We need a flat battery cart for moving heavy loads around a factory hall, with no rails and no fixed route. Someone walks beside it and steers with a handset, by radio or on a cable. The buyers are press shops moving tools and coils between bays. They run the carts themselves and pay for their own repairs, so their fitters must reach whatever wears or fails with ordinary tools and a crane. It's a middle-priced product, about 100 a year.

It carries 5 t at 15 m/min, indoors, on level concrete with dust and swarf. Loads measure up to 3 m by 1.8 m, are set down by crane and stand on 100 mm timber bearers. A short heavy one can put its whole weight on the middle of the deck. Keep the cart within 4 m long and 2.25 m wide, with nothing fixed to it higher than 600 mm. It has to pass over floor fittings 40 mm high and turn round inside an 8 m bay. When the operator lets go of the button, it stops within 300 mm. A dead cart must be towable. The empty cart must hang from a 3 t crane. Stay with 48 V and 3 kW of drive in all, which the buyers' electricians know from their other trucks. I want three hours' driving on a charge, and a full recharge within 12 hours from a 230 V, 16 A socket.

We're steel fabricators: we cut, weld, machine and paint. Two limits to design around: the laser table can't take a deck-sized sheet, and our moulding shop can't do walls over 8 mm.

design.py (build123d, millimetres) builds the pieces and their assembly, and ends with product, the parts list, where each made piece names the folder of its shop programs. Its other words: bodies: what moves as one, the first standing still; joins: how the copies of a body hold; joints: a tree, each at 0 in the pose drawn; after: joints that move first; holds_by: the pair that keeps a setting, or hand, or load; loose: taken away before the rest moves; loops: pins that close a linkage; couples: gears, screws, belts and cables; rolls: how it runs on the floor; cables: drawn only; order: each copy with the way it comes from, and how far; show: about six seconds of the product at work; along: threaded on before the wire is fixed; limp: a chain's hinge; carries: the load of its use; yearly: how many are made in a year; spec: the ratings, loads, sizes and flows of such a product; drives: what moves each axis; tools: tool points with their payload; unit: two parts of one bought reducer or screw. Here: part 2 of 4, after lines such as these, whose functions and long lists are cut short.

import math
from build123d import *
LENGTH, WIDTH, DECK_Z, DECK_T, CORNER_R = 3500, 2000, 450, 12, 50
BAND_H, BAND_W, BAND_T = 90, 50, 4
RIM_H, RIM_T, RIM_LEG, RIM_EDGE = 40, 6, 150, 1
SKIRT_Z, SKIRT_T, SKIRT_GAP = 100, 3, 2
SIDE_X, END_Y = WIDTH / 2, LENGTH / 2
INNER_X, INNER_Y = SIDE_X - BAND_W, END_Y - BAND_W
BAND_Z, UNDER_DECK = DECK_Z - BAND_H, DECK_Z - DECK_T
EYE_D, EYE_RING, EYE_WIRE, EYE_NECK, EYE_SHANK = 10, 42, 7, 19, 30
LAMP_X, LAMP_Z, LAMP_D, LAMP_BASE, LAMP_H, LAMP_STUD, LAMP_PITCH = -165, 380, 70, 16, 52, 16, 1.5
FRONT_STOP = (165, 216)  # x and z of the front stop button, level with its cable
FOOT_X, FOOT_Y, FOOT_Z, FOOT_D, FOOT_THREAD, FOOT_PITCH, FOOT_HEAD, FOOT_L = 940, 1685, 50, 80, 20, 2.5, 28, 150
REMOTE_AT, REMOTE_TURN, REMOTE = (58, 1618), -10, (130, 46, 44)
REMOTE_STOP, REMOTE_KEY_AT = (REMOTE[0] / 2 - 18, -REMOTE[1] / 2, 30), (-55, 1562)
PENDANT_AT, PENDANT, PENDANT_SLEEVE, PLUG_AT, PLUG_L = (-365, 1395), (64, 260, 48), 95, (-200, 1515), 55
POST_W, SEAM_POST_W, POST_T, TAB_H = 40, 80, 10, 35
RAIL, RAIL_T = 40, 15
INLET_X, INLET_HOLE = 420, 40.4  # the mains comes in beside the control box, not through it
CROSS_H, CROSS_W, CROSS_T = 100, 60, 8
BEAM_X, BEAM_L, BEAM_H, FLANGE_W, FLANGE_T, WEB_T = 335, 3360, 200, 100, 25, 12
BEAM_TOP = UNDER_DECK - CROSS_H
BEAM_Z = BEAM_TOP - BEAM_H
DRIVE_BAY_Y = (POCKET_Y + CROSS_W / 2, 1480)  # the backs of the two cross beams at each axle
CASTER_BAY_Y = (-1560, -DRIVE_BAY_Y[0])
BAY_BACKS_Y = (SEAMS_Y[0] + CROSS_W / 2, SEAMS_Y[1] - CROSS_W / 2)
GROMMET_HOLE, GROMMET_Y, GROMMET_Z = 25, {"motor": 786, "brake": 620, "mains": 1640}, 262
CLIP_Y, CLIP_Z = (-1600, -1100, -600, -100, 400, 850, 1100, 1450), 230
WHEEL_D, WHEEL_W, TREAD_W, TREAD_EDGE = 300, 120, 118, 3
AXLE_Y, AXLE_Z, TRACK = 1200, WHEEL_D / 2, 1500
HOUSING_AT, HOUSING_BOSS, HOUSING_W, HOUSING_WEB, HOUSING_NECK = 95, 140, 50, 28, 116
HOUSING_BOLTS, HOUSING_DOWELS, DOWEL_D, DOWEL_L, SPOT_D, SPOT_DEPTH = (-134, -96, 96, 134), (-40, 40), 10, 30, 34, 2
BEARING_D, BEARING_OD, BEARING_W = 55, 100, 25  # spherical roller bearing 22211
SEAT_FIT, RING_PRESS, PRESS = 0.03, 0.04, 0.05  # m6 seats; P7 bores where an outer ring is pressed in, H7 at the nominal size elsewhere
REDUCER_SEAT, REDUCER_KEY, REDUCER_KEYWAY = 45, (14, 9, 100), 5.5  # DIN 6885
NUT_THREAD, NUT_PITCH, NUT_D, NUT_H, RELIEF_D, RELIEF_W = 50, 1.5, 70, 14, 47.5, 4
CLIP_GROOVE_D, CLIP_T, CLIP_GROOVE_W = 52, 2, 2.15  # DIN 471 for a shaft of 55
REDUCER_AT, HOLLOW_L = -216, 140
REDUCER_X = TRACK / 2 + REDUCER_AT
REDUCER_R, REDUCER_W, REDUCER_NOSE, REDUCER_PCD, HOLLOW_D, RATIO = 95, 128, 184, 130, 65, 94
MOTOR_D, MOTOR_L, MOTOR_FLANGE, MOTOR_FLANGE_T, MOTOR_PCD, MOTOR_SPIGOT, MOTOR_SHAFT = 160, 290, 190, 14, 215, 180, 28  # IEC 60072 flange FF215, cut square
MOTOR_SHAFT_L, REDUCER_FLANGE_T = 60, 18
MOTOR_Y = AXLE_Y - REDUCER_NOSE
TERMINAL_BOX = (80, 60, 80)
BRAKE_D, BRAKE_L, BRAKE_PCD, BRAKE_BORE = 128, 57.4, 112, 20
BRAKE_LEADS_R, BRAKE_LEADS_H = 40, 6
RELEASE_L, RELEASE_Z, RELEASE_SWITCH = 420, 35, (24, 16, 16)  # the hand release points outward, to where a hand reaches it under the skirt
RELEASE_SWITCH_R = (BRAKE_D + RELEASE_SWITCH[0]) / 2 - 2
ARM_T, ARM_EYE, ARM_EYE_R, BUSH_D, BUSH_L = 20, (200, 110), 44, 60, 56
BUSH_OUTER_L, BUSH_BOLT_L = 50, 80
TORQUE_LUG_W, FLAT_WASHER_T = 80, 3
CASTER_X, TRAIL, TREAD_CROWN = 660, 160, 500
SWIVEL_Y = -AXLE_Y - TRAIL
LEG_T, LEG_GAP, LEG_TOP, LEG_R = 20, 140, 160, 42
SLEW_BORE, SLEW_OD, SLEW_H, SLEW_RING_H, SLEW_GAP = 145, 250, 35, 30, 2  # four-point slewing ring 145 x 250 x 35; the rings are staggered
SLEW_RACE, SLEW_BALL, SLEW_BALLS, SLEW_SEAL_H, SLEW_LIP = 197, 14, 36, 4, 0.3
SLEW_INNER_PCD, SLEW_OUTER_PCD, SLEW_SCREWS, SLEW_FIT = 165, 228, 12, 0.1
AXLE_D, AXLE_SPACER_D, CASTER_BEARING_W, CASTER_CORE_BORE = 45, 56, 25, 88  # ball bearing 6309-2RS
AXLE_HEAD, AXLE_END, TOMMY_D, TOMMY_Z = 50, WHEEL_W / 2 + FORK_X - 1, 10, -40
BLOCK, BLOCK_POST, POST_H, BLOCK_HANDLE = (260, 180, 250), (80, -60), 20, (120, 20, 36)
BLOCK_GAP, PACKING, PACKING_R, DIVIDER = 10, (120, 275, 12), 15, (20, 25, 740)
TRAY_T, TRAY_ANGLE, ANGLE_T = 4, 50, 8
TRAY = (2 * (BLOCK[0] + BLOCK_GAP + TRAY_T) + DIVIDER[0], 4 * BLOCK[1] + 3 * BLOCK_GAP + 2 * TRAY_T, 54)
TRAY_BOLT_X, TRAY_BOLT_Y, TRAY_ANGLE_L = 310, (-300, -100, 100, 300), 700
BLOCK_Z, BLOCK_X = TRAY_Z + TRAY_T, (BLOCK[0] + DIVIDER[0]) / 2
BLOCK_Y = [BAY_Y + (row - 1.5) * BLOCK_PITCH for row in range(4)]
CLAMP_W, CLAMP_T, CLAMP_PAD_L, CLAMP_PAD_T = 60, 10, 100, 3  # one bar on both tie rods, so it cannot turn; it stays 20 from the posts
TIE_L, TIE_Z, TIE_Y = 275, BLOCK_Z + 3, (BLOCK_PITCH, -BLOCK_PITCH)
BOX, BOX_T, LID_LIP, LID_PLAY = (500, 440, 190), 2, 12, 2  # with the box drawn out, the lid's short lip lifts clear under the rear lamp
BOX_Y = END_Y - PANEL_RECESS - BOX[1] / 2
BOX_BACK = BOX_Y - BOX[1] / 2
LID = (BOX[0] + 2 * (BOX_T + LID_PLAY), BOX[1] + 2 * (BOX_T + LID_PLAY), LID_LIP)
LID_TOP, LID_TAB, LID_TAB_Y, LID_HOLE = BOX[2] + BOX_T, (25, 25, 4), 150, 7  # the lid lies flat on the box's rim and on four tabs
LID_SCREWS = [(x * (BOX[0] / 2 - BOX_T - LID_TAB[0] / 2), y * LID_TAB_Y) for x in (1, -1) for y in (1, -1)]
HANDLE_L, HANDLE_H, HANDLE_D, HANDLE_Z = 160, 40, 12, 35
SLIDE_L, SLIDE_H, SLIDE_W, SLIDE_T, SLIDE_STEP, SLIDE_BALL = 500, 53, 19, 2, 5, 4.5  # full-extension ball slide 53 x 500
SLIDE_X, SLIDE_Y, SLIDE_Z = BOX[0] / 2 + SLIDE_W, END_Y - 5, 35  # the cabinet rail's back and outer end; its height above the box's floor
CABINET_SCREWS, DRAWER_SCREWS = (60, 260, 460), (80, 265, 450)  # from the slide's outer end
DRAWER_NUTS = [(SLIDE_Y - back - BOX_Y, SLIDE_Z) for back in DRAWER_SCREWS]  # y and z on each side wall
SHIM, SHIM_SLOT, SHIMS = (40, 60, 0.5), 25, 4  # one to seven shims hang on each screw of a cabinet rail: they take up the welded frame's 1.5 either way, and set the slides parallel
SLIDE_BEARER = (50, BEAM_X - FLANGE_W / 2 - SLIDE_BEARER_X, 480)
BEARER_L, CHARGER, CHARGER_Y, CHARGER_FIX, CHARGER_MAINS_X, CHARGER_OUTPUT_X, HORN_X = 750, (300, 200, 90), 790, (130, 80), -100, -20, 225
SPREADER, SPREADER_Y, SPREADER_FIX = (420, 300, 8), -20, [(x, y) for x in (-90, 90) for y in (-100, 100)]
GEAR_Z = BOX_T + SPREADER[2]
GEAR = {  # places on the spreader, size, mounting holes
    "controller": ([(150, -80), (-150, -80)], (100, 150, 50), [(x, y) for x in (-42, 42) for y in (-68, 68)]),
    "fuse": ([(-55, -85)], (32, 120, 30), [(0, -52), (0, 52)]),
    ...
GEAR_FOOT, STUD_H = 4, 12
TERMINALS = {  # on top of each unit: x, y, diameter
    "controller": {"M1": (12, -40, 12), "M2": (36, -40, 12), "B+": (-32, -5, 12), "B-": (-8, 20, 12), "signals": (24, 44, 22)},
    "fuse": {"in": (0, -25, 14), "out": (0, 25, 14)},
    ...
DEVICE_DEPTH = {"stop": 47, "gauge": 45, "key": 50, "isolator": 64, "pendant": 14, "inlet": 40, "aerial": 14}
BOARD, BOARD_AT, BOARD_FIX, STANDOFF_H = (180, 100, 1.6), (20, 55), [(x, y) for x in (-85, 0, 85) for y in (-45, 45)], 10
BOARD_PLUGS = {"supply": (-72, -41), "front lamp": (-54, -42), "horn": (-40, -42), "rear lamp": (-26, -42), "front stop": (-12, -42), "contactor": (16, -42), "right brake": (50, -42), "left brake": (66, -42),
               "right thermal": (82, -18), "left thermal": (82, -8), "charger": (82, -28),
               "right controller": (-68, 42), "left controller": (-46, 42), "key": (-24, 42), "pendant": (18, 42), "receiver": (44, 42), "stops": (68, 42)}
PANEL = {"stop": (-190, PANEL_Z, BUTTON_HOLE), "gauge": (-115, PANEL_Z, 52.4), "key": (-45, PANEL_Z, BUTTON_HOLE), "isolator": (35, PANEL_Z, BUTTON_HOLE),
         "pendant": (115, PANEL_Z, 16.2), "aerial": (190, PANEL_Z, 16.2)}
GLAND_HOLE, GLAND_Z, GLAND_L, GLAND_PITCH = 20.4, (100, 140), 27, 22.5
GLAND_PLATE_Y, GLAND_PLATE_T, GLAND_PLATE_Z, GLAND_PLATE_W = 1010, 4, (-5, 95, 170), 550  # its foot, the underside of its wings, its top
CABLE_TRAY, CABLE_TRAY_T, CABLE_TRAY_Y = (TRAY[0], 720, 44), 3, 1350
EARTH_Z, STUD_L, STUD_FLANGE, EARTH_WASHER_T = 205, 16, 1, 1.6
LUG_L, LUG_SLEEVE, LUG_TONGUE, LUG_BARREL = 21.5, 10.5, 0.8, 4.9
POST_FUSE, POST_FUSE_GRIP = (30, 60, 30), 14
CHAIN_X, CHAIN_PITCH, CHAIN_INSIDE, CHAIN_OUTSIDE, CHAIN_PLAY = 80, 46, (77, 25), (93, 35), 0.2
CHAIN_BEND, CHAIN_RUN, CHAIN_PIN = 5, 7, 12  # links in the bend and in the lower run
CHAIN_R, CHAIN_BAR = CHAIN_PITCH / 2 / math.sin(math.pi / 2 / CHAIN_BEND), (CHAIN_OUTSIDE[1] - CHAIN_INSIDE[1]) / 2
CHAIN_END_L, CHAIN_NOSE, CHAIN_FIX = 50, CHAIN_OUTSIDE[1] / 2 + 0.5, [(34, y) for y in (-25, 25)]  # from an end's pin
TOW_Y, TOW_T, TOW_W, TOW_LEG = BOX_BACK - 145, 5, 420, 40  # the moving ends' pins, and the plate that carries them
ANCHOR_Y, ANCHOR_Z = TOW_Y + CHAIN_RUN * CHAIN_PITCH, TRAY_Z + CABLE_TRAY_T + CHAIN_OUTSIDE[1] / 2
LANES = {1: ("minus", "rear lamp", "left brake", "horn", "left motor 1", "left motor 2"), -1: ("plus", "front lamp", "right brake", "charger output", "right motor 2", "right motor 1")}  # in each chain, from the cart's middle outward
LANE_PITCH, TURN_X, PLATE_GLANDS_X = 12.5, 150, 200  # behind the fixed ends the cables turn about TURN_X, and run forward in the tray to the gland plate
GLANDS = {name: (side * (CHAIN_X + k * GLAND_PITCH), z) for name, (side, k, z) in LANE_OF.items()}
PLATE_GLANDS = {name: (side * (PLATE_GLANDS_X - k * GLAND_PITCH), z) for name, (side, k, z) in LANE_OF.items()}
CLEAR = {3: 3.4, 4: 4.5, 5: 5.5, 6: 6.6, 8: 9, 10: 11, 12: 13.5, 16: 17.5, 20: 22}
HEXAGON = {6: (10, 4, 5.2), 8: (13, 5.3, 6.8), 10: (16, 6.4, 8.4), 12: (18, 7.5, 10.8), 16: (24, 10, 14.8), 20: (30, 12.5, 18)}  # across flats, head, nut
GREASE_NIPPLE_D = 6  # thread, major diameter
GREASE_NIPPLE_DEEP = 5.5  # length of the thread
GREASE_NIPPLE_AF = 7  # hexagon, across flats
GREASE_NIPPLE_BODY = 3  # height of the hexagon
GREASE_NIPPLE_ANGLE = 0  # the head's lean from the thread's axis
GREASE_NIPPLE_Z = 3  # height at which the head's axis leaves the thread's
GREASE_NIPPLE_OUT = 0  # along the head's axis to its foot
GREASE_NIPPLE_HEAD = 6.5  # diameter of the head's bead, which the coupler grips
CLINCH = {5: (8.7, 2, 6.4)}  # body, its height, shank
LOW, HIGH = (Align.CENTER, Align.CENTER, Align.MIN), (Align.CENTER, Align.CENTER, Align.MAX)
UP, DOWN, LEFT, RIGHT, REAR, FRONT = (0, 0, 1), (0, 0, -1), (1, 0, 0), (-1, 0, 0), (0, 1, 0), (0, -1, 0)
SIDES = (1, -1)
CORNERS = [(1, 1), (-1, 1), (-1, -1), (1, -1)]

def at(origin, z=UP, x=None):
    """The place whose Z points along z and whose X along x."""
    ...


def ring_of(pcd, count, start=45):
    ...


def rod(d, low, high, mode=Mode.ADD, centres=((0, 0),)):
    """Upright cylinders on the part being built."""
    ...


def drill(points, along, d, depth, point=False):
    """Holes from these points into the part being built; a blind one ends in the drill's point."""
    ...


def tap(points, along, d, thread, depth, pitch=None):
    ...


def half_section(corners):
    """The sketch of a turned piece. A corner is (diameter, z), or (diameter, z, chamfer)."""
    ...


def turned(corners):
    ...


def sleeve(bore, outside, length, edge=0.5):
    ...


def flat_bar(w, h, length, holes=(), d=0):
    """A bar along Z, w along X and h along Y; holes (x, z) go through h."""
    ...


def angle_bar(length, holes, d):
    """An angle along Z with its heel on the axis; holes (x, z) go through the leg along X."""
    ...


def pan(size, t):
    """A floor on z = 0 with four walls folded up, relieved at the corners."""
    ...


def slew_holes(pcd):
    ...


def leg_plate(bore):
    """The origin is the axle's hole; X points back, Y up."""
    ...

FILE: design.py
def make_guide_leg():
    """The axle's head slides in it, so the width of the welded fork does not matter."""
    return leg_plate(AXLE_SPACER_D)


def make_caster_axle():
    """Its shoulder, at z = 0, draws the bearings against the fork leg; a bar in the cross hole holds it while the bolt is tightened."""
    d, head = AXLE_D - 0.02, AXLE_SPACER_D - 0.02
    with BuildPart() as axle:
        revolve(half_section([(0, -AXLE_HEAD), (head, -AXLE_HEAD, 1), (head, 0, 0.5), (d, 0), (d, AXLE_END, 1.5), (0, AXLE_END)]), Axis.Z)
        tap([(0, 0, AXLE_END)], DOWN, 16, 32, 40)
        drill([(0, AXLE_SPACER_D / 2, TOMMY_Z)], FRONT, TOMMY_D, AXLE_SPACER_D)
    return axle.part


def make_axle_spacer():
    return sleeve(AXLE_D + 0.2, AXLE_SPACER_D, (LEG_GAP - WHEEL_W) / 2)


def make_bearing_spacer():
    return sleeve(AXLE_D + 0.2, AXLE_SPACER_D, WHEEL_W - 2 * CASTER_BEARING_W)


# Battery tray and control box


def make_battery_tray():
    return pan(TRAY, TRAY_T)


def make_tray_divider():
    return flat_bar(*DIVIDER, [(0, y) for y in TIE_Y], 10)


def make_tray_angle():
    return angle_bar(TRAY_ANGLE_L, [(TRAY_BOLT_X - TRAY[0] / 2, y) for y in TRAY_BOLT_Y], CLEAR[12])


def clamp_plate(holes, t):
    with BuildPart() as plate:
        with BuildSketch():
            RectangleRounded(CLAMP_W, max(holes) - min(holes) + CLAMP_PAD_L, 10)
        extrude(amount=t)
        rod(CLEAR[10], 0, t, Mode.SUBTRACT, [(0, y) for y in holes])
    return plate.part


def make_battery_clamp():
    return clamp_plate(TIE_Y, CLAMP_T)


def make_clamp_pad():
    """It evens out the heights of four blocks and grips them."""
    return clamp_plate([0], CLAMP_PAD_T)


def make_packing_strip():
    """It stands on y = 0; drawn at its free thickness."""
    with BuildPart() as strip:
        with BuildSketch():
            RectangleRounded(*PACKING[:2], PACKING_R, align=(Align.CENTER, Align.MIN))
        extrude(amount=PACKING[2])
    return strip.part


def chain_screws(pin_y):
    """Where the screws of both chains' ends stand, whose pins lie at pin_y."""
    return [(side * CHAIN_X + across, pin_y + along) for side in SIDES for along, across in CHAIN_FIX]


def make_cable_tray():
    with BuildPart() as tray:
        add(pan(CABLE_TRAY, CABLE_TRAY_T))
        rod(CLEAR[5], 0, CABLE_TRAY_T, Mode.SUBTRACT, chain_screws(ANCHOR_Y - CABLE_TRAY_Y))
    return tray.part


def make_tow_plate():
    """Its legs are welded to the control box's back wall beside the glands, and its bar carries the chains' moving ends; the origin lies on that wall."""
    reach = BOX_BACK - TOW_Y
    with BuildPart() as plate:
        with BuildSketch() as outline:
            Rectangle(TOW_W, reach - CHAIN_NOSE, align=(Align.CENTER, Align.MAX))
            Rectangle(TOW_W - 2 * TOW_LEG, reach - CHAIN_END_L, align=(Align.CENTER, Align.MAX), mode=Mode.SUBTRACT)
            fillet(outline.vertices().filter_by(lambda v: v.Y < -1), 10)
        extrude(amount=TOW_T)
        rod(CLEAR[5], 0, TOW_T, Mode.SUBTRACT, chain_screws(-reach))
    return plate.part


def bearer_holes():
    return [(TRAY_ANGLE / 2, side * x) for side in SIDES for x in (HORN_X, CHARGER_FIX[0])]


def make_gear_bearer():
    return angle_bar(BEARER_L, bearer_holes(), CLEAR[6])


def slide_bearer_holes():
    return [(0, SLIDE_L / 2 - back) for back in CABINET_SCREWS]


def make_slide_bearer():
    return flat_bar(*SLIDE_BEARER, slide_bearer_holes(), 5)


def make_slide_shim():
    """It is dropped over a slackened screw, at the origin; Y is up."""
    with BuildPart() as shim:
        with BuildSketch():
            with Locations((0, -SHIM_SLOT)):
                RectangleRounded(*SHIM[:2], 4, align=(Align.CENTER, Align.MIN))
            Circle(CLEAR[5] / 2, mode=Mode.SUBTRACT)
            Rectangle(CLEAR[5], SHIM_SLOT, align=(Align.CENTER, Align.MAX), mode=Mode.SUBTRACT)
        extrude(amount=SHIM[2])
    return shim.part


def panel_holes():
    return [*PANEL.values(), *[(side * HANDLE_L / 2, HANDLE_Z, CLEAR[6]) for side in SIDES]]


def make_control_box():
    with BuildPart() as box:
        add(pan(BOX, BOX_T))
        rod(CLEAR[4], 0, BOX_T, Mode.SUBTRACT, SPREADER_FIX)
        for x, z, d in panel_holes():
            drill([(x, BOX[1] / 2, z)], FRONT, d, BOX_T)
        drill([(x, -BOX[1] / 2, z) for x, z in GLANDS.values()], REAR, GLAND_HOLE, BOX_T)
        drill([(BOX[0] / 2, y, z) for y, z in DRAWER_NUTS], RIGHT, CLINCH[5][2], BOX[0])
    return box.part


def make_box_lid():
    """Drawn open side up."""
    with BuildPart() as lid:
        add(pan(LID, BOX_T))
        rod(LID_HOLE, 0, BOX_T, Mode.SUBTRACT, LID_SCREWS)
    return lid.part


def make_lid_tab():
    with BuildPart() as tab:
        Box(*LID_TAB, align=LOW)
        rod(5, 0, LID_TAB[2], Mode.SUBTRACT)
    return tab.part


def make_gland_plate():
    """It grips the cables and closes the cable tray's front; the leads along the webs pass under its wings. Y is up from the main beams' underside."""
    foot, wing, top = GLAND_PLATE_Z
    with BuildPart() as plate:
        with BuildSketch():
            with Locations((0, top)):
                Rectangle(2 * BEAM_X - WEB_T, top - wing, align=(Align.CENTER, Align.MAX))
                Rectangle(GLAND_PLATE_W, top - foot, align=(Align.CENTER, Align.MAX))
            with Locations(*PLATE_GLANDS.values()):
                Circle(GLAND_HOLE / 2, mode=Mode.SUBTRACT)
        extrude(amount=GLAND_PLATE_T)
    return plate.part


def gear_screws():
    return [(x + u, y + v) for places, _, holes in GEAR.values() for x, y in places for u, v in holes]


def board_screws():
    return [(x + BOARD_AT[0], y + BOARD_AT[1]) for x, y in BOARD_FIX]


def make_heat_spreader():
    """The origin is that of the control box's floor."""
    with BuildPart() as spreader:
        with BuildSketch():
            with Locations((0, SPREADER_Y)):
                RectangleRounded(*SPREADER[:2], 6)
        extrude(amount=SPREADER[2])
        rod(4, 0, SPREADER[2], Mode.SUBTRACT, gear_screws() + SPREADER_FIX)
        rod(3, 0, SPREADER[2], Mode.SUBTRACT, board_screws())
    return spreader.part


def make_logic_board():
    with BuildPart() as board:
        Box(*BOARD, align=LOW)
        rod(3.2, 0, BOARD[2], Mode.SUBTRACT, BOARD_FIX)
    return board.part


# Bought fasteners


def hexagon(flats, low, high):
    """A hexagon with turned corners, on the part being built."""
    corner, cone = flats / math.cos(math.pi / 6), min(0.06 * flats, 0.2 * (high - low))
    with BuildPart() as prism:
        with BuildSketch(Plane.XY.offset(low)):
            RegularPolygon(flats / 2, 6, major_radius=False)
        extrude(amount=high - low)
        revolve(half_section([(0, low), (flats - 0.2, low), (corner + 0.2, low + cone), (corner + 0.2, high - cone), (flats - 0.2, high), (0, high)]), Axis.Z, mode=Mode.INTERSECT)
    add(prism.part)


def shank(d, length):
    revolve(half_section([(0, -length), (d, -length, min(0.6, 0.12 * d)), (d, 0), (0, 0)]), Axis.Z)


def make_bolt(d, length):
    with BuildPart() as bolt:
        hexagon(HEXAGON[d][0], 0, HEXAGON[d][1])
        shank(d, length)
    return bolt.part


def make_cap_screw(d, length):
    head, key = {3: (5.5, 2.5), 4: (7, 3), 6: (10, 5), 8: (13, 6), 10: (16, 8), 12: (18, 10)}[d]
    with BuildPart() as screw:
        revolve(half_section([(0, 0), (head, 0), (head, d, 0.1 * d), (0, d)]), Axis.Z)
        shank(d, length)
        with BuildSketch(Plane.XY.offset(d)):
            RegularPolygon(key / 2, 6, major_radius=False)
        extrude(amount=-0.55 * d, mode=Mode.SUBTRACT)
    return screw.part


def make_button_screw(d, length):
    head, high, key = {4: (7.6, 2.2, 2.5), 5: (9.5, 2.75, 3), 6: (10.5, 3.3, 4)}[d]
    with BuildPart() as screw:
        with BuildSketch(Plane.XZ):
            with BuildLine():
                Polyline((0.4 * d, high), (0, high), (0, 0), (head / 2, 0), (head / 2, 0.15 * high))
                RadiusArc((head / 2, 0.15 * high), (0.4 * d, high), -d)
            make_face()
        revolve(axis=Axis.Z)
        shank(d, length)
        with BuildSketch(Plane.XY.offset(high)):
            RegularPolygon(key / 2, 6, major_radius=False)
        extrude(amount=-0.6 * high, mode=Mode.SUBTRACT)
    return screw.part


def make_nut(d, flats=None, high=None):
    with BuildPart() as nut:
        hexagon(flats or HEXAGON[d][0], 0, high or HEXAGON[d][2])
        rod(d, 0, high or HEXAGON[d][2], Mode.SUBTRACT)
    return nut.part


def make_insert_nut(d, collar, top):
    with BuildPart() as nut:
        add(make_nut(d))
        revolve(half_section([(d, HEXAGON[d][2]), (collar, HEXAGON[d][2]), (0.85 * collar, top), (d, top)]), Axis.Z)
    return nut.part


def make_earth_stud():
    return turned([(0, 0), (7.5, 0), (7.5, STUD_FLANGE), (6, STUD_FLANGE), (6, STUD_L, 0.6), (0, STUD_L)])


def make_earth_lug():
    """The wire leaves along +X."""
    with BuildPart() as lug:
        with BuildSketch():
            Circle(6)
            Rectangle(LUG_L - LUG_SLEEVE + 2, 3.4, align=(Align.MIN, Align.CENTER))
            Circle(3.2, mode=Mode.SUBTRACT)
        extrude(amount=LUG_TONGUE)
        with Locations(at((LUG_L - LUG_SLEEVE, 0, LUG_BARREL / 2 + 0.2), LEFT)):
            Cylinder(LUG_BARREL / 2, LUG_SLEEVE, align=LOW)
    return lug.part


def make_washer(bore, outside, t=FLAT_WASHER_T):
    return turned([(bore, 0), (outside, 0), (outside, t), (bore, t)])


def make_clinch_nut(d):
    body, high, stem = CLINCH[d]
    return turned([(d, -0.9), (stem, -0.9), (stem, 0), (body, 0), (body, high), (d, high)])


def make_dowel():
    return turned([(0, 0), (DOWEL_D, 0, 1), (DOWEL_D, DOWEL_L, 1), (0, DOWEL_L)])


def make_tie_rod():
    return turned([(0, -TIE_L), (10, -TIE_L, 0.6), (10, 0, 0.6), (0, 0)])


def make_key(size):
    with BuildPart() as key:
        with BuildSketch():
            SlotOverall(size[2], size[0])
        extrude(amount=size[1])
    return key.part


def make_lock_nut():
    with BuildPart() as nut:
        revolve(half_section([(NUT_THREAD, 0), (NUT_D, 0, 2), (NUT_D, NUT_H - 4), (NUT_D - 8, NUT_H - 4), (NUT_D - 8, NUT_H, 1.5), (NUT_THREAD, NUT_H)]), Axis.Z)
        with PolarLocations(NUT_D / 2, 4):
            Box(5, 6, 2 * NUT_H, mode=Mode.SUBTRACT)
    return nut.part


def make_circlip():
    with BuildPart() as clip:
        with BuildSketch():
            with Locations((0, 1)):
                Circle(CLIP_GROOVE_D / 2 + 4)
            with Locations(*ring_of(CLIP_GROOVE_D + 7, 36, 0)[26:29:2]):
                Circle(3.5)
                Circle(1.25, mode=Mode.SUBTRACT)
            Circle(CLIP_GROOVE_D / 2, mode=Mode.SUBTRACT)
            Rectangle(3, CLIP_GROOVE_D, align=(Align.CENTER, Align.MAX), mode=Mode.SUBTRACT)
        extrude(amount=CLIP_T)
    return clip.part


def make_standoff():
    with BuildPart() as standoff:
        hexagon(5.5, 0, STANDOFF_H)
        shank(3, 6)
        rod(3, 3, STANDOFF_H, Mode.SUBTRACT)
    return standoff.part


def make_grease_nipple_nipple():
    lean = math.radians(GREASE_NIPPLE_ANGLE)
    along = (math.sin(lean), 0, math.cos(lean))
    with BuildPart() as nipple:
        Cylinder(GREASE_NIPPLE_D / 2, GREASE_NIPPLE_DEEP, align=(Align.CENTER, Align.CENTER, Align.MAX))
        chamfer(nipple.edges().group_by(Axis.Z)[0], 0.6)
        with BuildSketch():
            RegularPolygon(GREASE_NIPPLE_AF / 2, 6, major_radius=False, rotation=30)  # a flat faces +x
        extrude(amount=GREASE_NIPPLE_BODY)
        with BuildSketch(Plane(origin=(0, 0, GREASE_NIPPLE_Z), x_dir=(along[2], 0, -along[0]), z_dir=(0, -1, 0))):  # half the head
            f = GREASE_NIPPLE_OUT
            Polygon((0, 0), (3, 0), (3, f), (2.45, f + 1.4), (2.45, f + 2.8), (GREASE_NIPPLE_HEAD / 2, f + 3.8), (GREASE_NIPPLE_HEAD / 2, f + 4.9), (1.6, f + 7.5), (0, f + 7.5), align=None)
        revolve(axis=Axis((0, 0, GREASE_NIPPLE_Z), along))
        with Locations(Plane(origin=(0, 0, GREASE_NIPPLE_Z), x_dir=(along[2], 0, -along[0]), z_dir=along).offset(GREASE_NIPPLE_OUT + 7.5)):
            Cylinder(1, 1, mode=Mode.SUBTRACT)
            with Locations((0, 0, -0.9)):
                Sphere(0.9)  # the ball that closes it
        with Locations((0, 0, -GREASE_NIPPLE_DEEP)):
            Cylinder(1.25, GREASE_NIPPLE_DEEP + GREASE_NIPPLE_Z, align=(Align.CENTER, Align.CENTER, Align.MIN), mode=Mode.SUBTRACT)
    return nipple.part


def make_eye_screw():
    middle = EYE_NECK + EYE_RING / 2
    with BuildPart() as eye:
        revolve(half_section([(0, 0), (EYE_D + 6, 0), (EYE_D + 6, 2), (EYE_D, 5), (EYE_D, EYE_NECK + 2), (0, EYE_NECK + 4)]), Axis.Z)
        shank(EYE_D, EYE_SHANK)
        with Locations(at((0, 0, middle), FRONT)):
            Torus((EYE_RING - EYE_WIRE) / 2, EYE_WIRE / 2)
    return eye.part


def make_foot():
    with BuildPart() as foot:
        revolve(half_section([(0, 0), (FOOT_D, 0, 2), (FOOT_D, 11, 2), (32, 18), (FOOT_THREAD, 18), (FOOT_THREAD, FOOT_L, 1), (0, FOOT_L)]), Axis.Z)
        hexagon(24, 17, FOOT_HEAD)
    return foot.part


# Bought bearings and seals


def make_roller_outer_ring():
    with BuildPart() as ring:
        add(sleeve(BEARING_OD - 16, BEARING_OD, BEARING_W, 1))
        with Locations((0, 0, BEARING_W / 2)):
            Sphere(45, mode=Mode.SUBTRACT)
        revolve(half_section([(BEARING_OD - 2, BEARING_W / 2 - 3), (BEARING_OD, BEARING_W / 2 - 3), (BEARING_OD, BEARING_W / 2 + 3), (BEARING_OD - 2, BEARING_W / 2 + 3)]), Axis.Z, mode=Mode.SUBTRACT)  # grease groove
        with Locations(*[Pos(0, 0, BEARING_W / 2) * Rot(0, 0, 120 * k) * Rot(0, 90, 0) for k in range(3)]):
            Cylinder(1.5, BEARING_OD, align=LOW, mode=Mode.SUBTRACT)
    return ring.part


def make_roller_inner_ring():
    with BuildPart() as ring:
        add(sleeve(BEARING_D, 69.6, BEARING_W, 1))
        with Locations(*[Pos(0, 0, BEARING_W / 2) * Rot(0, 0, 22.5 * k + lean) * Rot(0, lean, 0) * Pos(39.45, 0, 0) for lean in (-8, 8) for k in range(16)]):
            Cylinder(5.3, 8.5)
    return ring.part


def make_ball_outer_ring():
    w = CASTER_BEARING_W
    with BuildPart() as ring:
        revolve(half_section([(62.2, 0.5), (84, 0.5), (84, 0), (BEARING_OD, 0, 1.2), (BEARING_OD, w, 1.2), (84, w), (84, w - 0.5), (62.2, w - 0.5), (62.2, w - 2), (84, w - 2), (84, 2), (62.2, 2)]), Axis.Z)
        with Locations((0, 0, w / 2)):
            Torus(36.25, 8.78, mode=Mode.SUBTRACT)
    return ring.part


def make_ball_inner_ring():
    with BuildPart() as ring:
        add(sleeve(AXLE_D, 62, CASTER_BEARING_W, 1.2))
        with Locations((0, 0, CASTER_BEARING_W / 2)), PolarLocations(36.25, 8, 20):
            Sphere(8.74)
    return ring.part


def make_slewing_outer_ring():
    """Its seat is z = 0; a grease way leads from +Y to the balls."""
    with BuildPart() as ring:
        add(sleeve(SLEW_RACE + SLEW_GAP, SLEW_OD, SLEW_RING_H, 1))
        with Locations((0, 0, SLEW_H / 2)):
            Torus(SLEW_RACE / 2, SLEW_BALL / 2 + 0.04, mode=Mode.SUBTRACT)
        rod(CLEAR[10], 0, SLEW_RING_H, Mode.SUBTRACT, slew_holes(SLEW_OUTER_PCD))
        drill([(0, SLEW_OD / 2, SLEW_H / 2)], FRONT, GREASE_NIPPLE_D, 9)
        drill([(0, SLEW_OD / 2, SLEW_H / 2)], FRONT, 4, (SLEW_OD - SLEW_RACE) / 2)
    return ring.part


def make_slewing_inner_ring():
    """Drawn in its place in the outer ring, with the balls."""
    low = SLEW_H - SLEW_RING_H
    with BuildPart() as ring:
        revolve(half_section([(SLEW_BORE, low, 1), (SLEW_RACE - SLEW_GAP, low, 1), (SLEW_RACE - SLEW_GAP, SLEW_H, 1), (SLEW_BORE, SLEW_H, 1)]), Axis.Z)
        with Locations((0, 0, SLEW_H / 2)), PolarLocations(SLEW_RACE / 2, SLEW_BALLS, 5):
            Sphere(SLEW_BALL / 2)
        rod(10, low, SLEW_H, Mode.SUBTRACT, slew_holes(SLEW_INNER_PCD))
    return ring.part


def make_slewing_seal():
    """It sits in the outer ring, and its lip, drawn free, presses on the inner one; the air side is z = 1."""
    inner, outer = SLEW_RACE - SLEW_GAP - 2 * SLEW_LIP, SLEW_RACE + SLEW_GAP
    return turned([(inner, 1), (outer, 1), (outer, SLEW_SEAL_H), (SLEW_RACE, SLEW_SEAL_H), (inner, 1.5)])


def make_shaft_seal(d, outside, w):
    """Its back is z = 0, and its lip points to +Z."""
    return turned([(d + 3, 0), (outside, 0, 0.5), (outside, w, 0.5), (outside - 4, w), (outside - 4, 2), (d + 7, 2), (d + 7, w - 1), (d + 2, w - 1), (d, w - 2.5), (d, w - 3), (d + 3, 3)])


def make_torque_bush():
    """It stands out equally on both sides of the torque arm, whose face is z = 0."""
    edge, rim, d = (BUSH_L - ARM_T) / 2, (BUSH_OUTER_L - ARM_T) / 2, BUSH_D + RING_PRESS
    return turned([(16.5, -edge), (28, -edge), (28, -rim), (d, -rim, 0.5), (d, ARM_T + rim, 0.5), (28, ARM_T + rim), (28, ARM_T + edge), (16.5, ARM_T + edge)])


# Bought drive parts


def motor_flange(plane):
    with BuildSketch(plane) as flange:
        RectangleRounded(MOTOR_FLANGE, MOTOR_FLANGE, 15)
    return flange.sketch


def make_reducer_case():
    """The output's axis is Z; the motor comes on at -X. The inner stages are not drawn."""
    face, half = Plane((-REDUCER_NOSE, 0, 0), x_dir=UP, z_dir=LEFT), REDUCER_W / 2
    with BuildPart() as case:
        with BuildSketch():
            Circle(REDUCER_R)
            Rectangle(REDUCER_NOSE - MOTOR_FLANGE_T, 150, align=(Align.MAX, Align.CENTER))
        extrude(amount=half - 6, both=True)
        fillet(case.faces().filter_by(Plane.XY).edges().filter_by(lambda e: e.center().X > MOTOR_FLANGE_T + 1 - REDUCER_NOSE), 5)
        rod(REDUCER_PCD + 30, -half, half)
        extrude(motor_flange(face), REDUCER_FLANGE_T)
        with BuildSketch():
            Circle(REDUCER_R - 11)
            Rectangle(114, 120, align=(Align.MAX, Align.CENTER))
        extrude(amount=40, both=True, mode=Mode.SUBTRACT)
        rod(HOLLOW_D + 0.1, -half, half, Mode.SUBTRACT)
        drill([face.origin], LEFT, 45.1, 80)
        drill([face.origin], LEFT, 58, 12)
        drill([face.origin], LEFT, MOTOR_SPIGOT + 0.05, 4)
        drill([(-REDUCER_NOSE, y, z) for y, z in ring_of(MOTOR_PCD, 4)], LEFT, 12, REDUCER_FLANGE_T)
        for side in SIDES:
            drill([(x, y, side * half) for x, y in ring_of(REDUCER_PCD, 4)], (0, 0, -side), 12, 20)
    return case.part


def make_reducer_output():
    half = HOLLOW_L / 2
    with BuildPart() as output:
        revolve(half_section([(REDUCER_SEAT, -half, 1), (HOLLOW_D, -half, 1), (HOLLOW_D, 15), (110, 15), (160, 20), (160, 39.9), (HOLLOW_D, 39.9), (HOLLOW_D, half, 1), (REDUCER_SEAT, half, 0.5)]), Axis.Z)
        Box(REDUCER_SEAT / 2 + 3.8, REDUCER_KEY[0], HOLLOW_L, align=(Align.MIN, Align.CENTER, Align.CENTER), mode=Mode.SUBTRACT)
    return output.part


def make_reducer_input():
    """The origin lies on the motor's flange."""
    with BuildPart() as pinion:
        revolve(half_section([(0, MOTOR_SHAFT_L + 2), (MOTOR_SHAFT, MOTOR_SHAFT_L + 2), (MOTOR_SHAFT, 6, 1), (56, 6, 1), (56, 11.9), (45, 11.9), (45, 70.1), (56, 70.1), (56, 76), (30, 76), (30, 104), (38, 104), (28, 129), (0, 129)]), Axis.Z)
        Box(MOTOR_SHAFT / 2 + 3.3, 8, MOTOR_SHAFT_L + 2, align=(Align.MIN, Align.CENTER, Align.MIN), mode=Mode.SUBTRACT)
    return pinion.part


def make_motor_stator():
    """The flange's face is z = 0, the shaft points to +Z, the terminal box stands at +Y."""
    box_z = GROMMET_Y["motor"] - MOTOR_Y
    with BuildPart() as stator:
        revolve(half_section([(0, -MOTOR_L), (MOTOR_D, -MOTOR_L, 4), (MOTOR_D, -190), (MOTOR_D - 4, -190), (MOTOR_D - 4, -30), (MOTOR_D, -30), (MOTOR_D, -MOTOR_FLANGE_T), (MOTOR_SPIGOT, -MOTOR_FLANGE_T), (MOTOR_SPIGOT, 3.5, 0.8), (0, 3.5)]), Axis.Z)
        extrude(motor_flange(Plane.XY), -MOTOR_FLANGE_T)
        with BuildSketch(Plane((0, MOTOR_D / 2 - 14, box_z), x_dir=LEFT, z_dir=REAR)):
            RectangleRounded(TERMINAL_BOX[0], TERMINAL_BOX[2], 8)
        extrude(amount=TERMINAL_BOX[1] + 10)
        with Locations(at((0, GROMMET_Z - AXLE_Z, box_z), LEFT)):
            Cylinder(15, TERMINAL_BOX[0] + 20)
        revolve(half_section([(0, -MOTOR_L), (30.1, -MOTOR_L), (30.1, -270), (112, -270), (112, -25), (30.1, -25), (30.1, 4), (0, 4)]), Axis.Z, mode=Mode.SUBTRACT)
        rod(14.5, -MOTOR_FLANGE_T, 0, Mode.SUBTRACT, ring_of(MOTOR_PCD, 4))
        rod(6, -MOTOR_L, 16 - MOTOR_L, Mode.SUBTRACT, ring_of(BRAKE_PCD, 6, 90))
    return stator.part

def make_motor_rotor():
    """Shaft, armature and commutator, with a key at each end."""
    tail = -MOTOR_L - 32
    with BuildPart() as rotor:
        revolve(half_section([(0, tail), (BRAKE_BORE, tail, 1), (BRAKE_BORE, -MOTOR_L - 9), (30, -MOTOR_L - 9), (30, -269.9), (44, -269.9), (44, -255), (70, -255), (70, -205), (96, -205, 8), (96, -185), (110, -185),
                              (110, -50), (96, -50), (96, -32, 8), (44, -32), (44, -25.1), (30, -25.1), (30, 0), (MOTOR_SHAFT, 0), (MOTOR_SHAFT, MOTOR_SHAFT_L, 1), (0, MOTOR_SHAFT_L)]), Axis.Z)
        for z, length, w, top in ((32, 50, 8, MOTOR_SHAFT / 2 + 3), (-MOTOR_L - 20, 20, 6, BRAKE_BORE / 2 + 2.5)):
            with BuildSketch(Plane((0, 0, z), x_dir=UP, z_dir=LEFT)):
                SlotOverall(length, w)
            extrude(amount=top)
    return rotor.part


def make_brake_body():
    """Flange, armature plate, coil body, and at -X the hand release with the switch that it holds shut while it is home; the mounting face is z = 0, and the leads leave the end face."""
    screws = ring_of(BRAKE_PCD, 3, 90)
    with BuildPart() as body:
        rod(BRAKE_D, 0, 9)
        rod(14, 9, 18, centres=screws)
        revolve(half_section([(0, 18), (BRAKE_D - 1, 18), (BRAKE_D - 1, 25), (BRAKE_D, 25), (BRAKE_D, BRAKE_L, 1.3), (0, BRAKE_L)]), Axis.Z)
        rod(12, BRAKE_L, BRAKE_L + BRAKE_LEADS_H, centres=[(-BRAKE_LEADS_R, 0)])
        with Locations((-RELEASE_SWITCH_R, 0, BRAKE_L)):
            Box(*RELEASE_SWITCH, align=HIGH)
        rod(5, RELEASE_Z, BRAKE_L, centres=[(-RELEASE_SWITCH_R, 0)])
        with Locations(at((0, 0, RELEASE_Z), RIGHT)):
            Cylinder(5, RELEASE_L, align=LOW)
            with Locations((0, 0, RELEASE_L)):
                Cylinder(10, 60, align=HIGH)
        rod(35, 0, BRAKE_L, Mode.SUBTRACT)
        rod(6.4, 0, BRAKE_L, Mode.SUBTRACT, screws)
    return body.part


def make_brake_rotor():
    with BuildPart() as rotor:
        revolve(half_section([(BRAKE_BORE, 9.3), (92, 9.3), (92, 17.7), (34, 17.7), (34, 29), (BRAKE_BORE, 29)]), Axis.Z)
        Box(BRAKE_BORE / 2 + 2.8, 6, 30, align=(Align.MIN, Align.CENTER, Align.MIN), mode=Mode.SUBTRACT)
    return rotor.part


# Bought electrics


def make_battery():
    """The plus post stands at +X; the carrying handle spans its middle."""
    (x, y), (long, wide, high) = BLOCK_POST, BLOCK_HANDLE
    with BuildPart() as block:
        with BuildSketch():
            RectangleRounded(*BLOCK[:2], 8)
        extrude(amount=BLOCK[2])
        fillet(block.edges().group_by(Axis.Z)[0], 5)
        rod(18, BLOCK[2], BLOCK[2] + POST_H, centres=[(-x, y), (x, y)])
        rod(28, BLOCK[2], BLOCK[2] + 3, centres=[(u, -y) for u in (-45, 0, 45)])
        with BuildSketch(Plane((0, 0, BLOCK[2]), x_dir=LEFT, z_dir=FRONT)):
            RectangleRounded(long, 2 * high, 14)
            RectangleRounded(long - 16, 2 * high - 16, 6, mode=Mode.SUBTRACT)
        extrude(amount=wide / 2, both=True)
    return block.part


def make_post_fuse():
    """It clamps onto the plus post; the cable leaves at +Y."""
    with BuildPart() as fuse:
        with BuildSketch():
            with Locations((0, (POST_FUSE[1] - POST_FUSE[0]) / 2)):
                RectangleRounded(*POST_FUSE[:2], 6)
        extrude(amount=POST_FUSE[2])
        rod(18, 0, POST_FUSE_GRIP, Mode.SUBTRACT)
    return fuse.part


def make_gear(name):
    """A unit on the heat spreader: its foot, its case and its terminals."""
    _, (w, length, high), holes = GEAR[name]
    with BuildPart() as unit:
        with BuildSketch():
            RectangleRounded(w, length, 4)
        extrude(amount=GEAR_FOOT)
        with BuildSketch():
            RectangleRounded(w - 2, length - 30, 5)
        extrude(amount=high)
        fillet(unit.edges().group_by(Axis.Z)[-1], 2)
        for x, y, d in TERMINALS[name].values():
            rod(d, high, high + STUD_H, centres=[(x, y)])
        rod(CLEAR[4], 0, GEAR_FOOT, Mode.SUBTRACT, holes)
    return unit.part


def make_charger():
    with BuildPart() as charger:
        Box(*CHARGER, align=LOW)
        fillet(charger.edges().filter_by(Axis.Z), 8)
        with Locations((0, 0, CHARGER[2])), GridLocations(20, 0, 13, 1):
            Box(12, CHARGER[1], 30, mode=Mode.SUBTRACT)
        with Locations(*[at((x, CHARGER[1] / 2, CHARGER[2] / 2), REAR) for x in (CHARGER_OUTPUT_X, CHARGER_MAINS_X)]):
            Cylinder(11, 10, align=LOW)
        rod(6, 0, 12, Mode.SUBTRACT, [(a * CHARGER_FIX[0], b * CHARGER_FIX[1]) for a, b in CORNERS])
    return charger.part


def make_horn():
    with BuildPart() as horn:
        revolve(half_section([(0, 0), (30, 0), (30, 12), (56, 12, 2), (56, 38), (86, 42), (86, 50, 2), (50, 56), (0, 56)]), Axis.Z)
        rod(6, 0, 12, Mode.SUBTRACT)
    return horn.part


def make_lamp_base():
    return turned([(8, -BAND_W - 12), (LAMP_STUD, -BAND_W - 12, 0.8), (LAMP_STUD, 0), (LAMP_D, 0), (LAMP_D, LAMP_BASE, 1.5), (0, LAMP_BASE), (0, -BAND_W), (8, -BAND_W)])


def make_lamp_lens():
    with BuildPart() as lens:
        revolve(half_section([(0, LAMP_BASE), (LAMP_D - 6, LAMP_BASE), (LAMP_D - 10, LAMP_H), (0, LAMP_H)]), Axis.Z)
        fillet(lens.edges().group_by(Axis.Z)[-1], 7)
        rod(LAMP_D - 20, LAMP_BASE, LAMP_H - 5, Mode.SUBTRACT)
    return lens.part


def make_gland():
    with BuildPart() as gland:
        hexagon(24, 0, 6)
        revolve(half_section([(0, -10), (20, -10, 0.6), (20, 10), (22, 10), (22, GLAND_L, 3), (0, GLAND_L)]), Axis.Z)
        hexagon(24, 10, 20)
        rod(13, -10, GLAND_L, Mode.SUBTRACT)
    return gland.part


def make_grommet():
    return turned([(19, -2.5, 1), (31, -2.5, 1), (31, 0), (GROMMET_HOLE, 0), (GROMMET_HOLE, WEB_T), (31, WEB_T), (31, WEB_T + 2.5, 1), (19, WEB_T + 2.5, 1)])


def make_cable_clip():
    """The screw's hole is the origin; the cable runs along X, below it."""
    with BuildPart() as clip:
        with BuildSketch(Plane.YZ):
            with Locations((-14, 0)):
                Rectangle(21, 1.6, align=Align.MIN)
            with Locations((-14, 5.2)):
                Circle(5.2)
                Circle(3.6, mode=Mode.SUBTRACT)
        extrude(amount=6, both=True)
        rod(CLEAR[6], 0, 2, Mode.SUBTRACT)
    return clip.part


def make_stop_body():
    return turned([(0, -13), (22, -13), (22, 0), (29.5, 0), (29.5, 11, 1), (18.3, 11), (18.3, 5.2), (0, 5.2)])


def make_stop_head():
    with BuildPart() as head:
        rod(40, 20, 39)
        fillet(head.edges().group_by(Axis.Z)[-1], 9.5)
        rod(18, 10.2, 20)
    return head.part


def make_stop_contacts():
    with BuildPart() as contacts:
        with Locations((0, 0, -13)):
            Box(29.5, 29.5, 6, align=HIGH)
        with Locations((0, 0, -19)), GridLocations(10, 0, 2, 1):
            Box(9.7, 38, DEVICE_DEPTH["stop"] - 19, align=HIGH)
    return contacts.part


def barrel(name, d, bezel, high):
    """A panel device that goes in from the front, on the part being built."""
    depth = DEVICE_DEPTH[name]
    revolve(half_section([(0, -depth), (d - 3, -depth), (d - 3, -12), (d, -12, 0.5), (d, 0), (bezel, 0), (bezel, high, 1.5), (0, high)]), Axis.Z)


def make_key_switch():
    with BuildPart() as switch:
        barrel("key", 22, 30, 9)
        with BuildSketch(Plane.YZ):
            with Locations((0, 21)):
                RectangleRounded(20, 22, 6)
            with Locations((0, 10)):
                Rectangle(8, 4)
        extrude(amount=1.5, both=True)
    return switch.part


def make_gauge():
    with BuildPart() as gauge:
        barrel("gauge", 52, 58, 6)
        with Locations((0, 0, 6)):
            Box(36, 14, 1, mode=Mode.SUBTRACT)
    return gauge.part


def make_inlet():
    with BuildPart() as inlet:
        barrel("inlet", 40, 52, 14)
        rod(32, -6, 14, Mode.SUBTRACT)
        rod(4, -6, 10, centres=ring_of(17, 3, 90))
    return inlet.part


def make_inlet_cap():
    return turned([(0, 11), (32, 11, 0.5), (32, 14), (52, 14), (52, 20, 2), (0, 20)])


def make_aerial():
    with BuildPart() as aerial:
        barrel("aerial", 16, 26, 8)
        revolve(half_section([(0, 8), (14, 8), (10, 38, 2), (0, 38)]), Axis.Z)
    return aerial.part


def make_pendant_socket():
    with BuildPart() as socket:
        revolve(half_section([(0, -DEVICE_DEPTH["pendant"]), (14, -DEVICE_DEPTH["pendant"]), (14, -4.5), (19, -4.5), (19, -BOX_T), (16, -BOX_T), (16, 9.5), (13, 9.5), (13, 0), (0, 0)]), Axis.Z)
        rod(1, 0, 6, centres=ring_of(8.6, 9, 0) + ring_of(3.2, 3, 0))
    return socket.part


def make_bridging_plug():
    """It closes both stop channels while the pendant is unplugged."""
    return turned([(16, 3), (22, 3, 1), (22, 30, 2), (0, 30), (0, 9.5), (16, 9.5)])


def make_isolator():
    with BuildPart() as isolator:
        revolve(half_section([(0, -52), (56, -52, 3), (56, -BOX_T, 2), (22, -BOX_T), (22, 14, 0.6), (12, 14), (12, 2), (0, 2)]), Axis.Z)
        rod(12, -DEVICE_DEPTH["isolator"], -52, centres=[(-14, 0), (14, 0)])
    return isolator.part


def make_isolator_key():
    with BuildPart() as key:
        rod(12, 2, 20)
        with BuildSketch(Plane.XY.offset(18)):
            SlotOverall(52, 14)
        extrude(amount=16)
    return key.part


# Bought drawer fittings


def ball_rows(step):
    """The two rows of balls that run inside the rail of this step."""
    return [(side * (SLIDE_H / 2 - step * SLIDE_STEP - (SLIDE_STEP + SLIDE_T) / 2), 12) for side in SIDES]


def slide_rail(step, back, lips, holes, d, tracks=()):
    """A channel from x = 0 inward, `step` rails inside the cabinet rail, with its back at z = back and its edges at z = lips."""
    high, way = SLIDE_H - 2 * step * SLIDE_STEP, math.copysign(1, lips - back)
    with BuildPart() as rail:
        with BuildSketch(Plane.YZ):
            with Locations((0, (back + lips) / 2)):
                Rectangle(high, abs(lips - back))
            with Locations((0, (back + lips) / 2 + way * SLIDE_T)):
                Rectangle(high - 2 * SLIDE_T, abs(lips - back), mode=Mode.SUBTRACT)
            for track in tracks:
                with Locations(track):
                    Circle(SLIDE_BALL / 2 + 0.05, mode=Mode.SUBTRACT)
        extrude(amount=-SLIDE_L)
        drill([(-x, 0, back) for x in holes], (0, 0, way), d, SLIDE_T)
    return rail.part


def make_slide_cabinet_rail():
    return slide_rail(0, 0, SLIDE_W - 3, CABINET_SCREWS, CLEAR[5], ball_rows(0))


def make_slide_middle_rail():
    """It carries the balls, drawn as bars; the cabinet rail's screws pass through its holes."""
    with BuildPart() as rail:
        add(slide_rail(1, 5.5, SLIDE_W - 3, CABINET_SCREWS, 11))
        with BuildSketch(Plane.YZ):
            with Locations(*ball_rows(0), *ball_rows(1)):
                Circle(SLIDE_BALL / 2)
        extrude(amount=-SLIDE_L)
    return rail.part


def make_slide_drawer_rail():
    """The lever at its outer end frees the lock."""
    with BuildPart() as rail:
        add(slide_rail(2, SLIDE_W, 8, DRAWER_SCREWS, CLEAR[5], ball_rows(1)))
        with Locations((0, 0, SLIDE_W - SLIDE_T)):
            Box(40, 14, 4, align=HIGH)
    return rail.part


def make_box_handle():
    """Its feet stand on z = 0."""
    half = HANDLE_L / 2
    with BuildPart() as handle:
        with BuildLine(Plane.XZ):
            FilletPolyline((-half, 0), (-half, HANDLE_H), (half, HANDLE_H), (half, 0), radius=1.5 * HANDLE_D)
        with BuildSketch():
            with Locations((-half, 0)):
                Circle(HANDLE_D / 2)
        sweep()
        rod(6, 0, 14, Mode.SUBTRACT, [(-half, 0), (half, 0)])
    return handle.part


def chain_cheeks(pin, to, outer):
    """The outer or inner halves of a chain's two side plates, on the part being built: round about the pin at x = pin, and square at x = to. The inner halves carry the pins."""
    half, inside, high = CHAIN_OUTSIDE[0] / 2, CHAIN_INSIDE[0] / 2, CHAIN_OUTSIDE[1]
    split_at = (half + inside) / 2
    for side in SIDES:
        face = Plane((0, side * split_at, 0), x_dir=LEFT, z_dir=(0, side, 0))
        with BuildSketch(face) as cheek:
            with Locations(((pin + to) / 2, 0)):
                Rectangle(abs(to - pin), high)
            with Locations((pin, 0)):
                Circle(high / 2)
                if outer:
                    Circle((CHAIN_PIN + CHAIN_PLAY) / 2, mode=Mode.SUBTRACT)
        extrude(cheek.sketch, half - split_at if outer else inside - split_at)
        if not outer:
            with Locations(at((pin, side * split_at, 0), (0, side, 0))):
                Cylinder(CHAIN_PIN / 2, half - split_at, align=LOW)


def make_chain_link():
    """Its pins lie along Y at x = 0 and at one pitch; the stops that limit its bend are not drawn."""
    with BuildPart() as link:
        with Locations((CHAIN_PITCH / 2, 0, 0)):
            Box(CHAIN_PITCH - 2 * CHAIN_NOSE, *CHAIN_OUTSIDE)
            Box(CHAIN_PITCH, *CHAIN_INSIDE, mode=Mode.SUBTRACT)
        chain_cheeks(0, CHAIN_NOSE, True)
        chain_cheeks(CHAIN_PITCH, CHAIN_PITCH - CHAIN_NOSE, False)
    return link.part


def chain_end(outer):
    """The pin lies at the origin. The floor is tapped, and the cables are tied to the comb at its end."""
    low = -CHAIN_OUTSIDE[1] / 2
    with BuildPart() as end:
        with Locations((CHAIN_NOSE, 0, low)):
            Box(CHAIN_END_L - CHAIN_NOSE, *CHAIN_OUTSIDE, align=(Align.MIN, Align.CENTER, Align.MIN))
        with Locations((0, 0, low + CHAIN_BAR)):
            Box(2 * CHAIN_END_L, CHAIN_INSIDE[0], CHAIN_OUTSIDE[1], align=LOW, mode=Mode.SUBTRACT)
        with Locations((CHAIN_END_L, 0, low)), GridLocations(0, LANE_PITCH, 1, len(LANES[1]) - 1):
            Box(16, 4, CHAIN_BAR, align=LOW, mode=Mode.SUBTRACT)
        chain_cheeks(0, CHAIN_NOSE, outer)
        rod(5, low, low + CHAIN_BAR, Mode.SUBTRACT, CHAIN_FIX)
    return end.part


def make_chain_fixed_end():
    return chain_end(True)


def make_chain_moving_end():
    return chain_end(False)




def make_remote():
    with BuildPart() as remote:
        Box(*REMOTE, align=LOW)
        fillet(remote.edges(), 6)
        with Locations(at((REMOTE[0] / 2 - 1, 0, 18), LEFT)):
            Cylinder(6, 46, align=LOW)
        drill([REMOTE_STOP], REAR, 12, 6)
    return remote.part


def make_remote_keypad():
    with BuildPart() as keypad:
        with BuildSketch(Plane.XY.offset(REMOTE[2])):
            with Locations((-14, 0)):
                RectangleRounded(88, 34, 4)
        extrude(amount=3)
        rod(12, REMOTE[2] + 3, REMOTE[2] + 7, centres=[(x, y) for x in (-46, -25, -4, 17) for y in (-8, 8)])
    return keypad.part


def make_remote_stop():
    """The red button on the handset's side."""
    return turned([(0, -6), (12, -6), (12, 0), (16, 0), (16, 4), (28, 4, 1), (28, 16, 3), (0, 16)])


def make_remote_key():
    with BuildPart() as key:
        with BuildSketch():
            SlotOverall(40, 18)
        extrude(amount=12)
        fillet(key.edges().group_by(Axis.Z)[-1], 3)
    return key.part


def make_pendant():
    with BuildPart() as pendant:
        Box(*PENDANT, align=LOW)
        fillet(pendant.edges(), 10)
        rod(26, PENDANT[2], PENDANT[2] + 6, centres=[(0, y) for y in (-85, -45, -5, 35)])
        rod(34, PENDANT[2], PENDANT[2] + 14, centres=[(0, 90)])
    return pendant.part


def make_pendant_sleeve():
    return turned([(9, 0), (28, 0), (28, 25), (24, 28), (16, PENDANT_SLEEVE), (9, PENDANT_SLEEVE)])


def make_pendant_plug():
    """Its coupling nut screws onto the socket's M16 x 1."""
    return turned([(16, 0), (24, 0, 1), (24, 30, 1), (18, 32), (15, PLUG_L), (0, PLUG_L), (0, 8), (16, 8)])


# Places

CROSS_BEAMS = [(y, way) for bay in (CASTER_BAY_Y, BAY_BACKS_Y, DRIVE_BAY_Y) for y, way in zip(bay, (-1, 1))]  # back, way of the flanges
CROSS_Z, BAND_MID, POST_MID, RIM_MID = BEAM_TOP + CROSS_H / 2, BAND_Z + BAND_H / 2, (SKIRT_Z + BAND_Z) / 2, DECK_Z + RIM_H / 2
POST_IN, RAIL_IN = SKIRT_T + POST_T / 2, SKIRT_T + RAIL_T / 2
SIDE_SKIRTS, END_SKIRTS = ("front side", "middle side", "rear side"), (("front end", -1), ("rear end", 1))
BOX_AT = Pos(0, BOX_Y, BEAM_Z)
LID_AT, GLAND_PLATE_AT = BOX_AT * Pos(0, 0, LID_TOP) * Rot(180, 0, 0), at((0, GLAND_PLATE_Y, BEAM_Z), FRONT)
BLOCK_TOP, WEB_X = BLOCK_Z + BLOCK[2], BEAM_X - WEB_T / 2
POST_Y = [y - BLOCK_POST[1] * (-1) ** row for row, y in enumerate(BLOCK_Y)]
POST_FUSE_AT = Pos(BLOCK_POST[0] - BLOCK_X, POST_Y[3], BLOCK_TOP + POST_H - POST_FUSE_GRIP)
INLET_AT, EARTH_AT = at((-INLET_X, END_Y, GROMMET_Z), REAR), at((-WEB_X - WEB_T, GROMMET_Y["mains"], EARTH_Z), RIGHT)
EARTH_LUG_AT = EARTH_AT * Pos(0, 0, STUD_FLANGE + EARTH_WASHER_T)
FRONT_STOP_AT = at((FRONT_STOP[0], -END_Y, FRONT_STOP[1]), FRONT)
CLIPS = [(side, y) for side in (-1, 1) for y in CLIP_Y]
GROMMETS = [(side, GROMMET_Y[name]) for side in SIDES for name in ("motor", "brake")] + [(-1, GROMMET_Y["mains"])]
REMOTE_PLACE = Pos(*REMOTE_AT, DECK_Z) * Rot(0, 0, REMOTE_TURN)
PLUG_PLACE = at((*PLUG_AT, DECK_Z + 12), (-0.6, -0.8, 0), UP)
FLIP = Rot(180, 0, 0)


def upright(side, x, t, y, z):
    """For a plate that stands along the cart, from x to x + t on that side."""
    return at((x if side > 0 else -x - t, y, z), LEFT)


def crosswise(side, x, t, y, z):
    """For a plate that stands across the cart with its middle at y; its X points outward."""
    return at((side * x, y + side * t / 2, z), (0, -side, 0), (side, 0, 0))


def cornered(a, b, z, high):
    """For a corner piece: turned, or turned over."""
    return at((a * INNER_X, b * INNER_Y, z + high * (a != b)), (0, 0, a * b), (a, 0, 0))


def on_shaft(side, z, way=1):
    """On a drive shaft, z outward from the wheel's middle; Y is up."""
    return at((side * (TRACK / 2 + z), AXLE_Y, AXLE_Z), (side * way, 0, 0), (0, side * way, 0))


def on_housings(z, way=1):
    """On the four bearing housings, z from the middle of each toward its cover: left outer, left inner, right outer, right inner."""
    return [on_shaft(side, out * (HOUSING_AT + z), out * way) for side in SIDES for out in SIDES]


def on_motor(side, z=0):
    return at((side * REDUCER_X, MOTOR_Y + z, AXLE_Z), REAR, RIGHT)


def on_brake(side):
    """The right brake takes the other three of its motor's six holes, so that both releases point outward."""
    return on_motor(side, -MOTOR_L) * FLIP * Rot(0, 0, 180 * (side < 0))


def on_slide(side):
    return at((side * SLIDE_X, SLIDE_Y, BEAM_Z + SLIDE_Z), (-side, 0, 0), REAR)


def chain_pins(side):
    """From the moving end round the bend to the fixed end."""
    turns = [math.pi * k / CHAIN_BEND for k in range(CHAIN_BEND)]
    bend = [Vector(side * CHAIN_X, TOW_Y - CHAIN_R * math.sin(turn), ANCHOR_Z + CHAIN_R * (1 + math.cos(turn))) for turn in turns]
    return bend + [Vector(side * CHAIN_X, TOW_Y + k * CHAIN_PITCH, ANCHOR_Z) for k in range(CHAIN_RUN + 1)]


def on_links(side):
    pins = chain_pins(side)
    return [Location(Plane(a, x_dir=b - a, z_dir=Vector(LEFT).cross(b - a))) for a, b in zip(pins, pins[1:])]


def on_swivel(side, z):
    return Pos(side * CASTER_X, SWIVEL_Y, z)


def on_axle(side, x, way=LEFT):
    return at((side * CASTER_X + x, -AXLE_Y, AXLE_Z), way)


def on_panel(name, z=0, way=REAR):
    return BOX_AT * at((PANEL[name][0], BOX[1] / 2 + z, PANEL[name][1]), way)


def behind_panel(name):
    return on_panel(name, -BOX_T, FRONT)


def on_lamp(end):
    return at((-end * LAMP_X, end * END_Y, LAMP_Z), (0, end, 0))


# Cables


def carrier(p):
    """Cables move with the control box as far as the chains' moving ends."""
    return "control box" if abs(p.X) < BOX[0] / 2 and p.Y >= TOW_Y - CHAIN_NOSE and BEAM_Z < p.Z < BEAM_Z + BOX[2] else "frame"


def run(d, finish, *corners):
    """A cable along straights between corners, bent round each at a little over three diameters, or at the radius that a corner has as its fourth number."""
    p = [Vector(c[:3]) for c in corners]
    ways = [(b - a).normalized() for a, b in zip(p, p[1:])]
    points = [(p[0], ways[0])]
    for corner, given, a, b in zip(p[1:], corners[1:], ways, ways[1:]):
        back = max((given[3] if len(given) > 3 else 3.4 * d) * math.tan(math.radians(a.get_angle(b)) / 2), d)
        points += [(corner - a * back, a), (corner + b * back, b)]
    return {"d": d, "finish": finish, "through": [[carrier(q), [round(v, 1) for v in q], [round(v, 3) for v in way]] for q, way in points + [(p[-1], ways[-1])]]}


def coil(d, finish, *points):
    """A cable that lies in loose curves through these points."""
    p = [Vector(c) for c in points]
    ways = [((p[min(k + 1, len(p) - 1)] - q).normalized() + (q - p[max(k - 1, 0)]).normalized() if 0 < k < len(p) - 1 else p[k or 1] - p[(k or 1) - 1]).normalized() for k, q in enumerate(p)]
    return {"d": d, "finish": finish, "through": [["frame", [round(v, 1) for v in q], [round(v, 3) for v in way]] for q, way in zip(p, ways)]}


def terminal(unit, name, copy=0):
    (x, y), (u, v, _) = GEAR[unit][0][copy], TERMINALS[unit][name]
    return (x + u, BOX_Y + y + v, BEAM_Z + GEAR_Z + GEAR[unit][1][2] + STUD_H)


def plug(name):
    return (BOARD_AT[0] + BOARD_PLUGS[name][0], BOX_Y + BOARD_AT[1] + BOARD_PLUGS[name][1], BEAM_Z + GEAR_Z + STANDOFF_H + BOARD[2])


def device(name, x=0, z=0):
    return (PANEL[name][0] + x, BOX_Y + BOX[1] / 2 - DEVICE_DEPTH[name], BEAM_Z + PANEL[name][1] + z)


def arch(d, finish, a, b, level):
    return run(d, finish, a, (*a[:2], BEAM_Z + level), (*b[:2], BEAM_Z + level), b)


def from_panel(d, finish, a, b, clear=30):
    return run(d, finish, a, (a[0], a[1] - clear, a[2]), (*b[:2], a[2]), b)


def jumper(d, finish, a, b, clear=20):
    y = min(a[1], b[1]) - clear
    return run(d, finish, a, (a[0], y, a[2]), (b[0], y, b[2]), b)
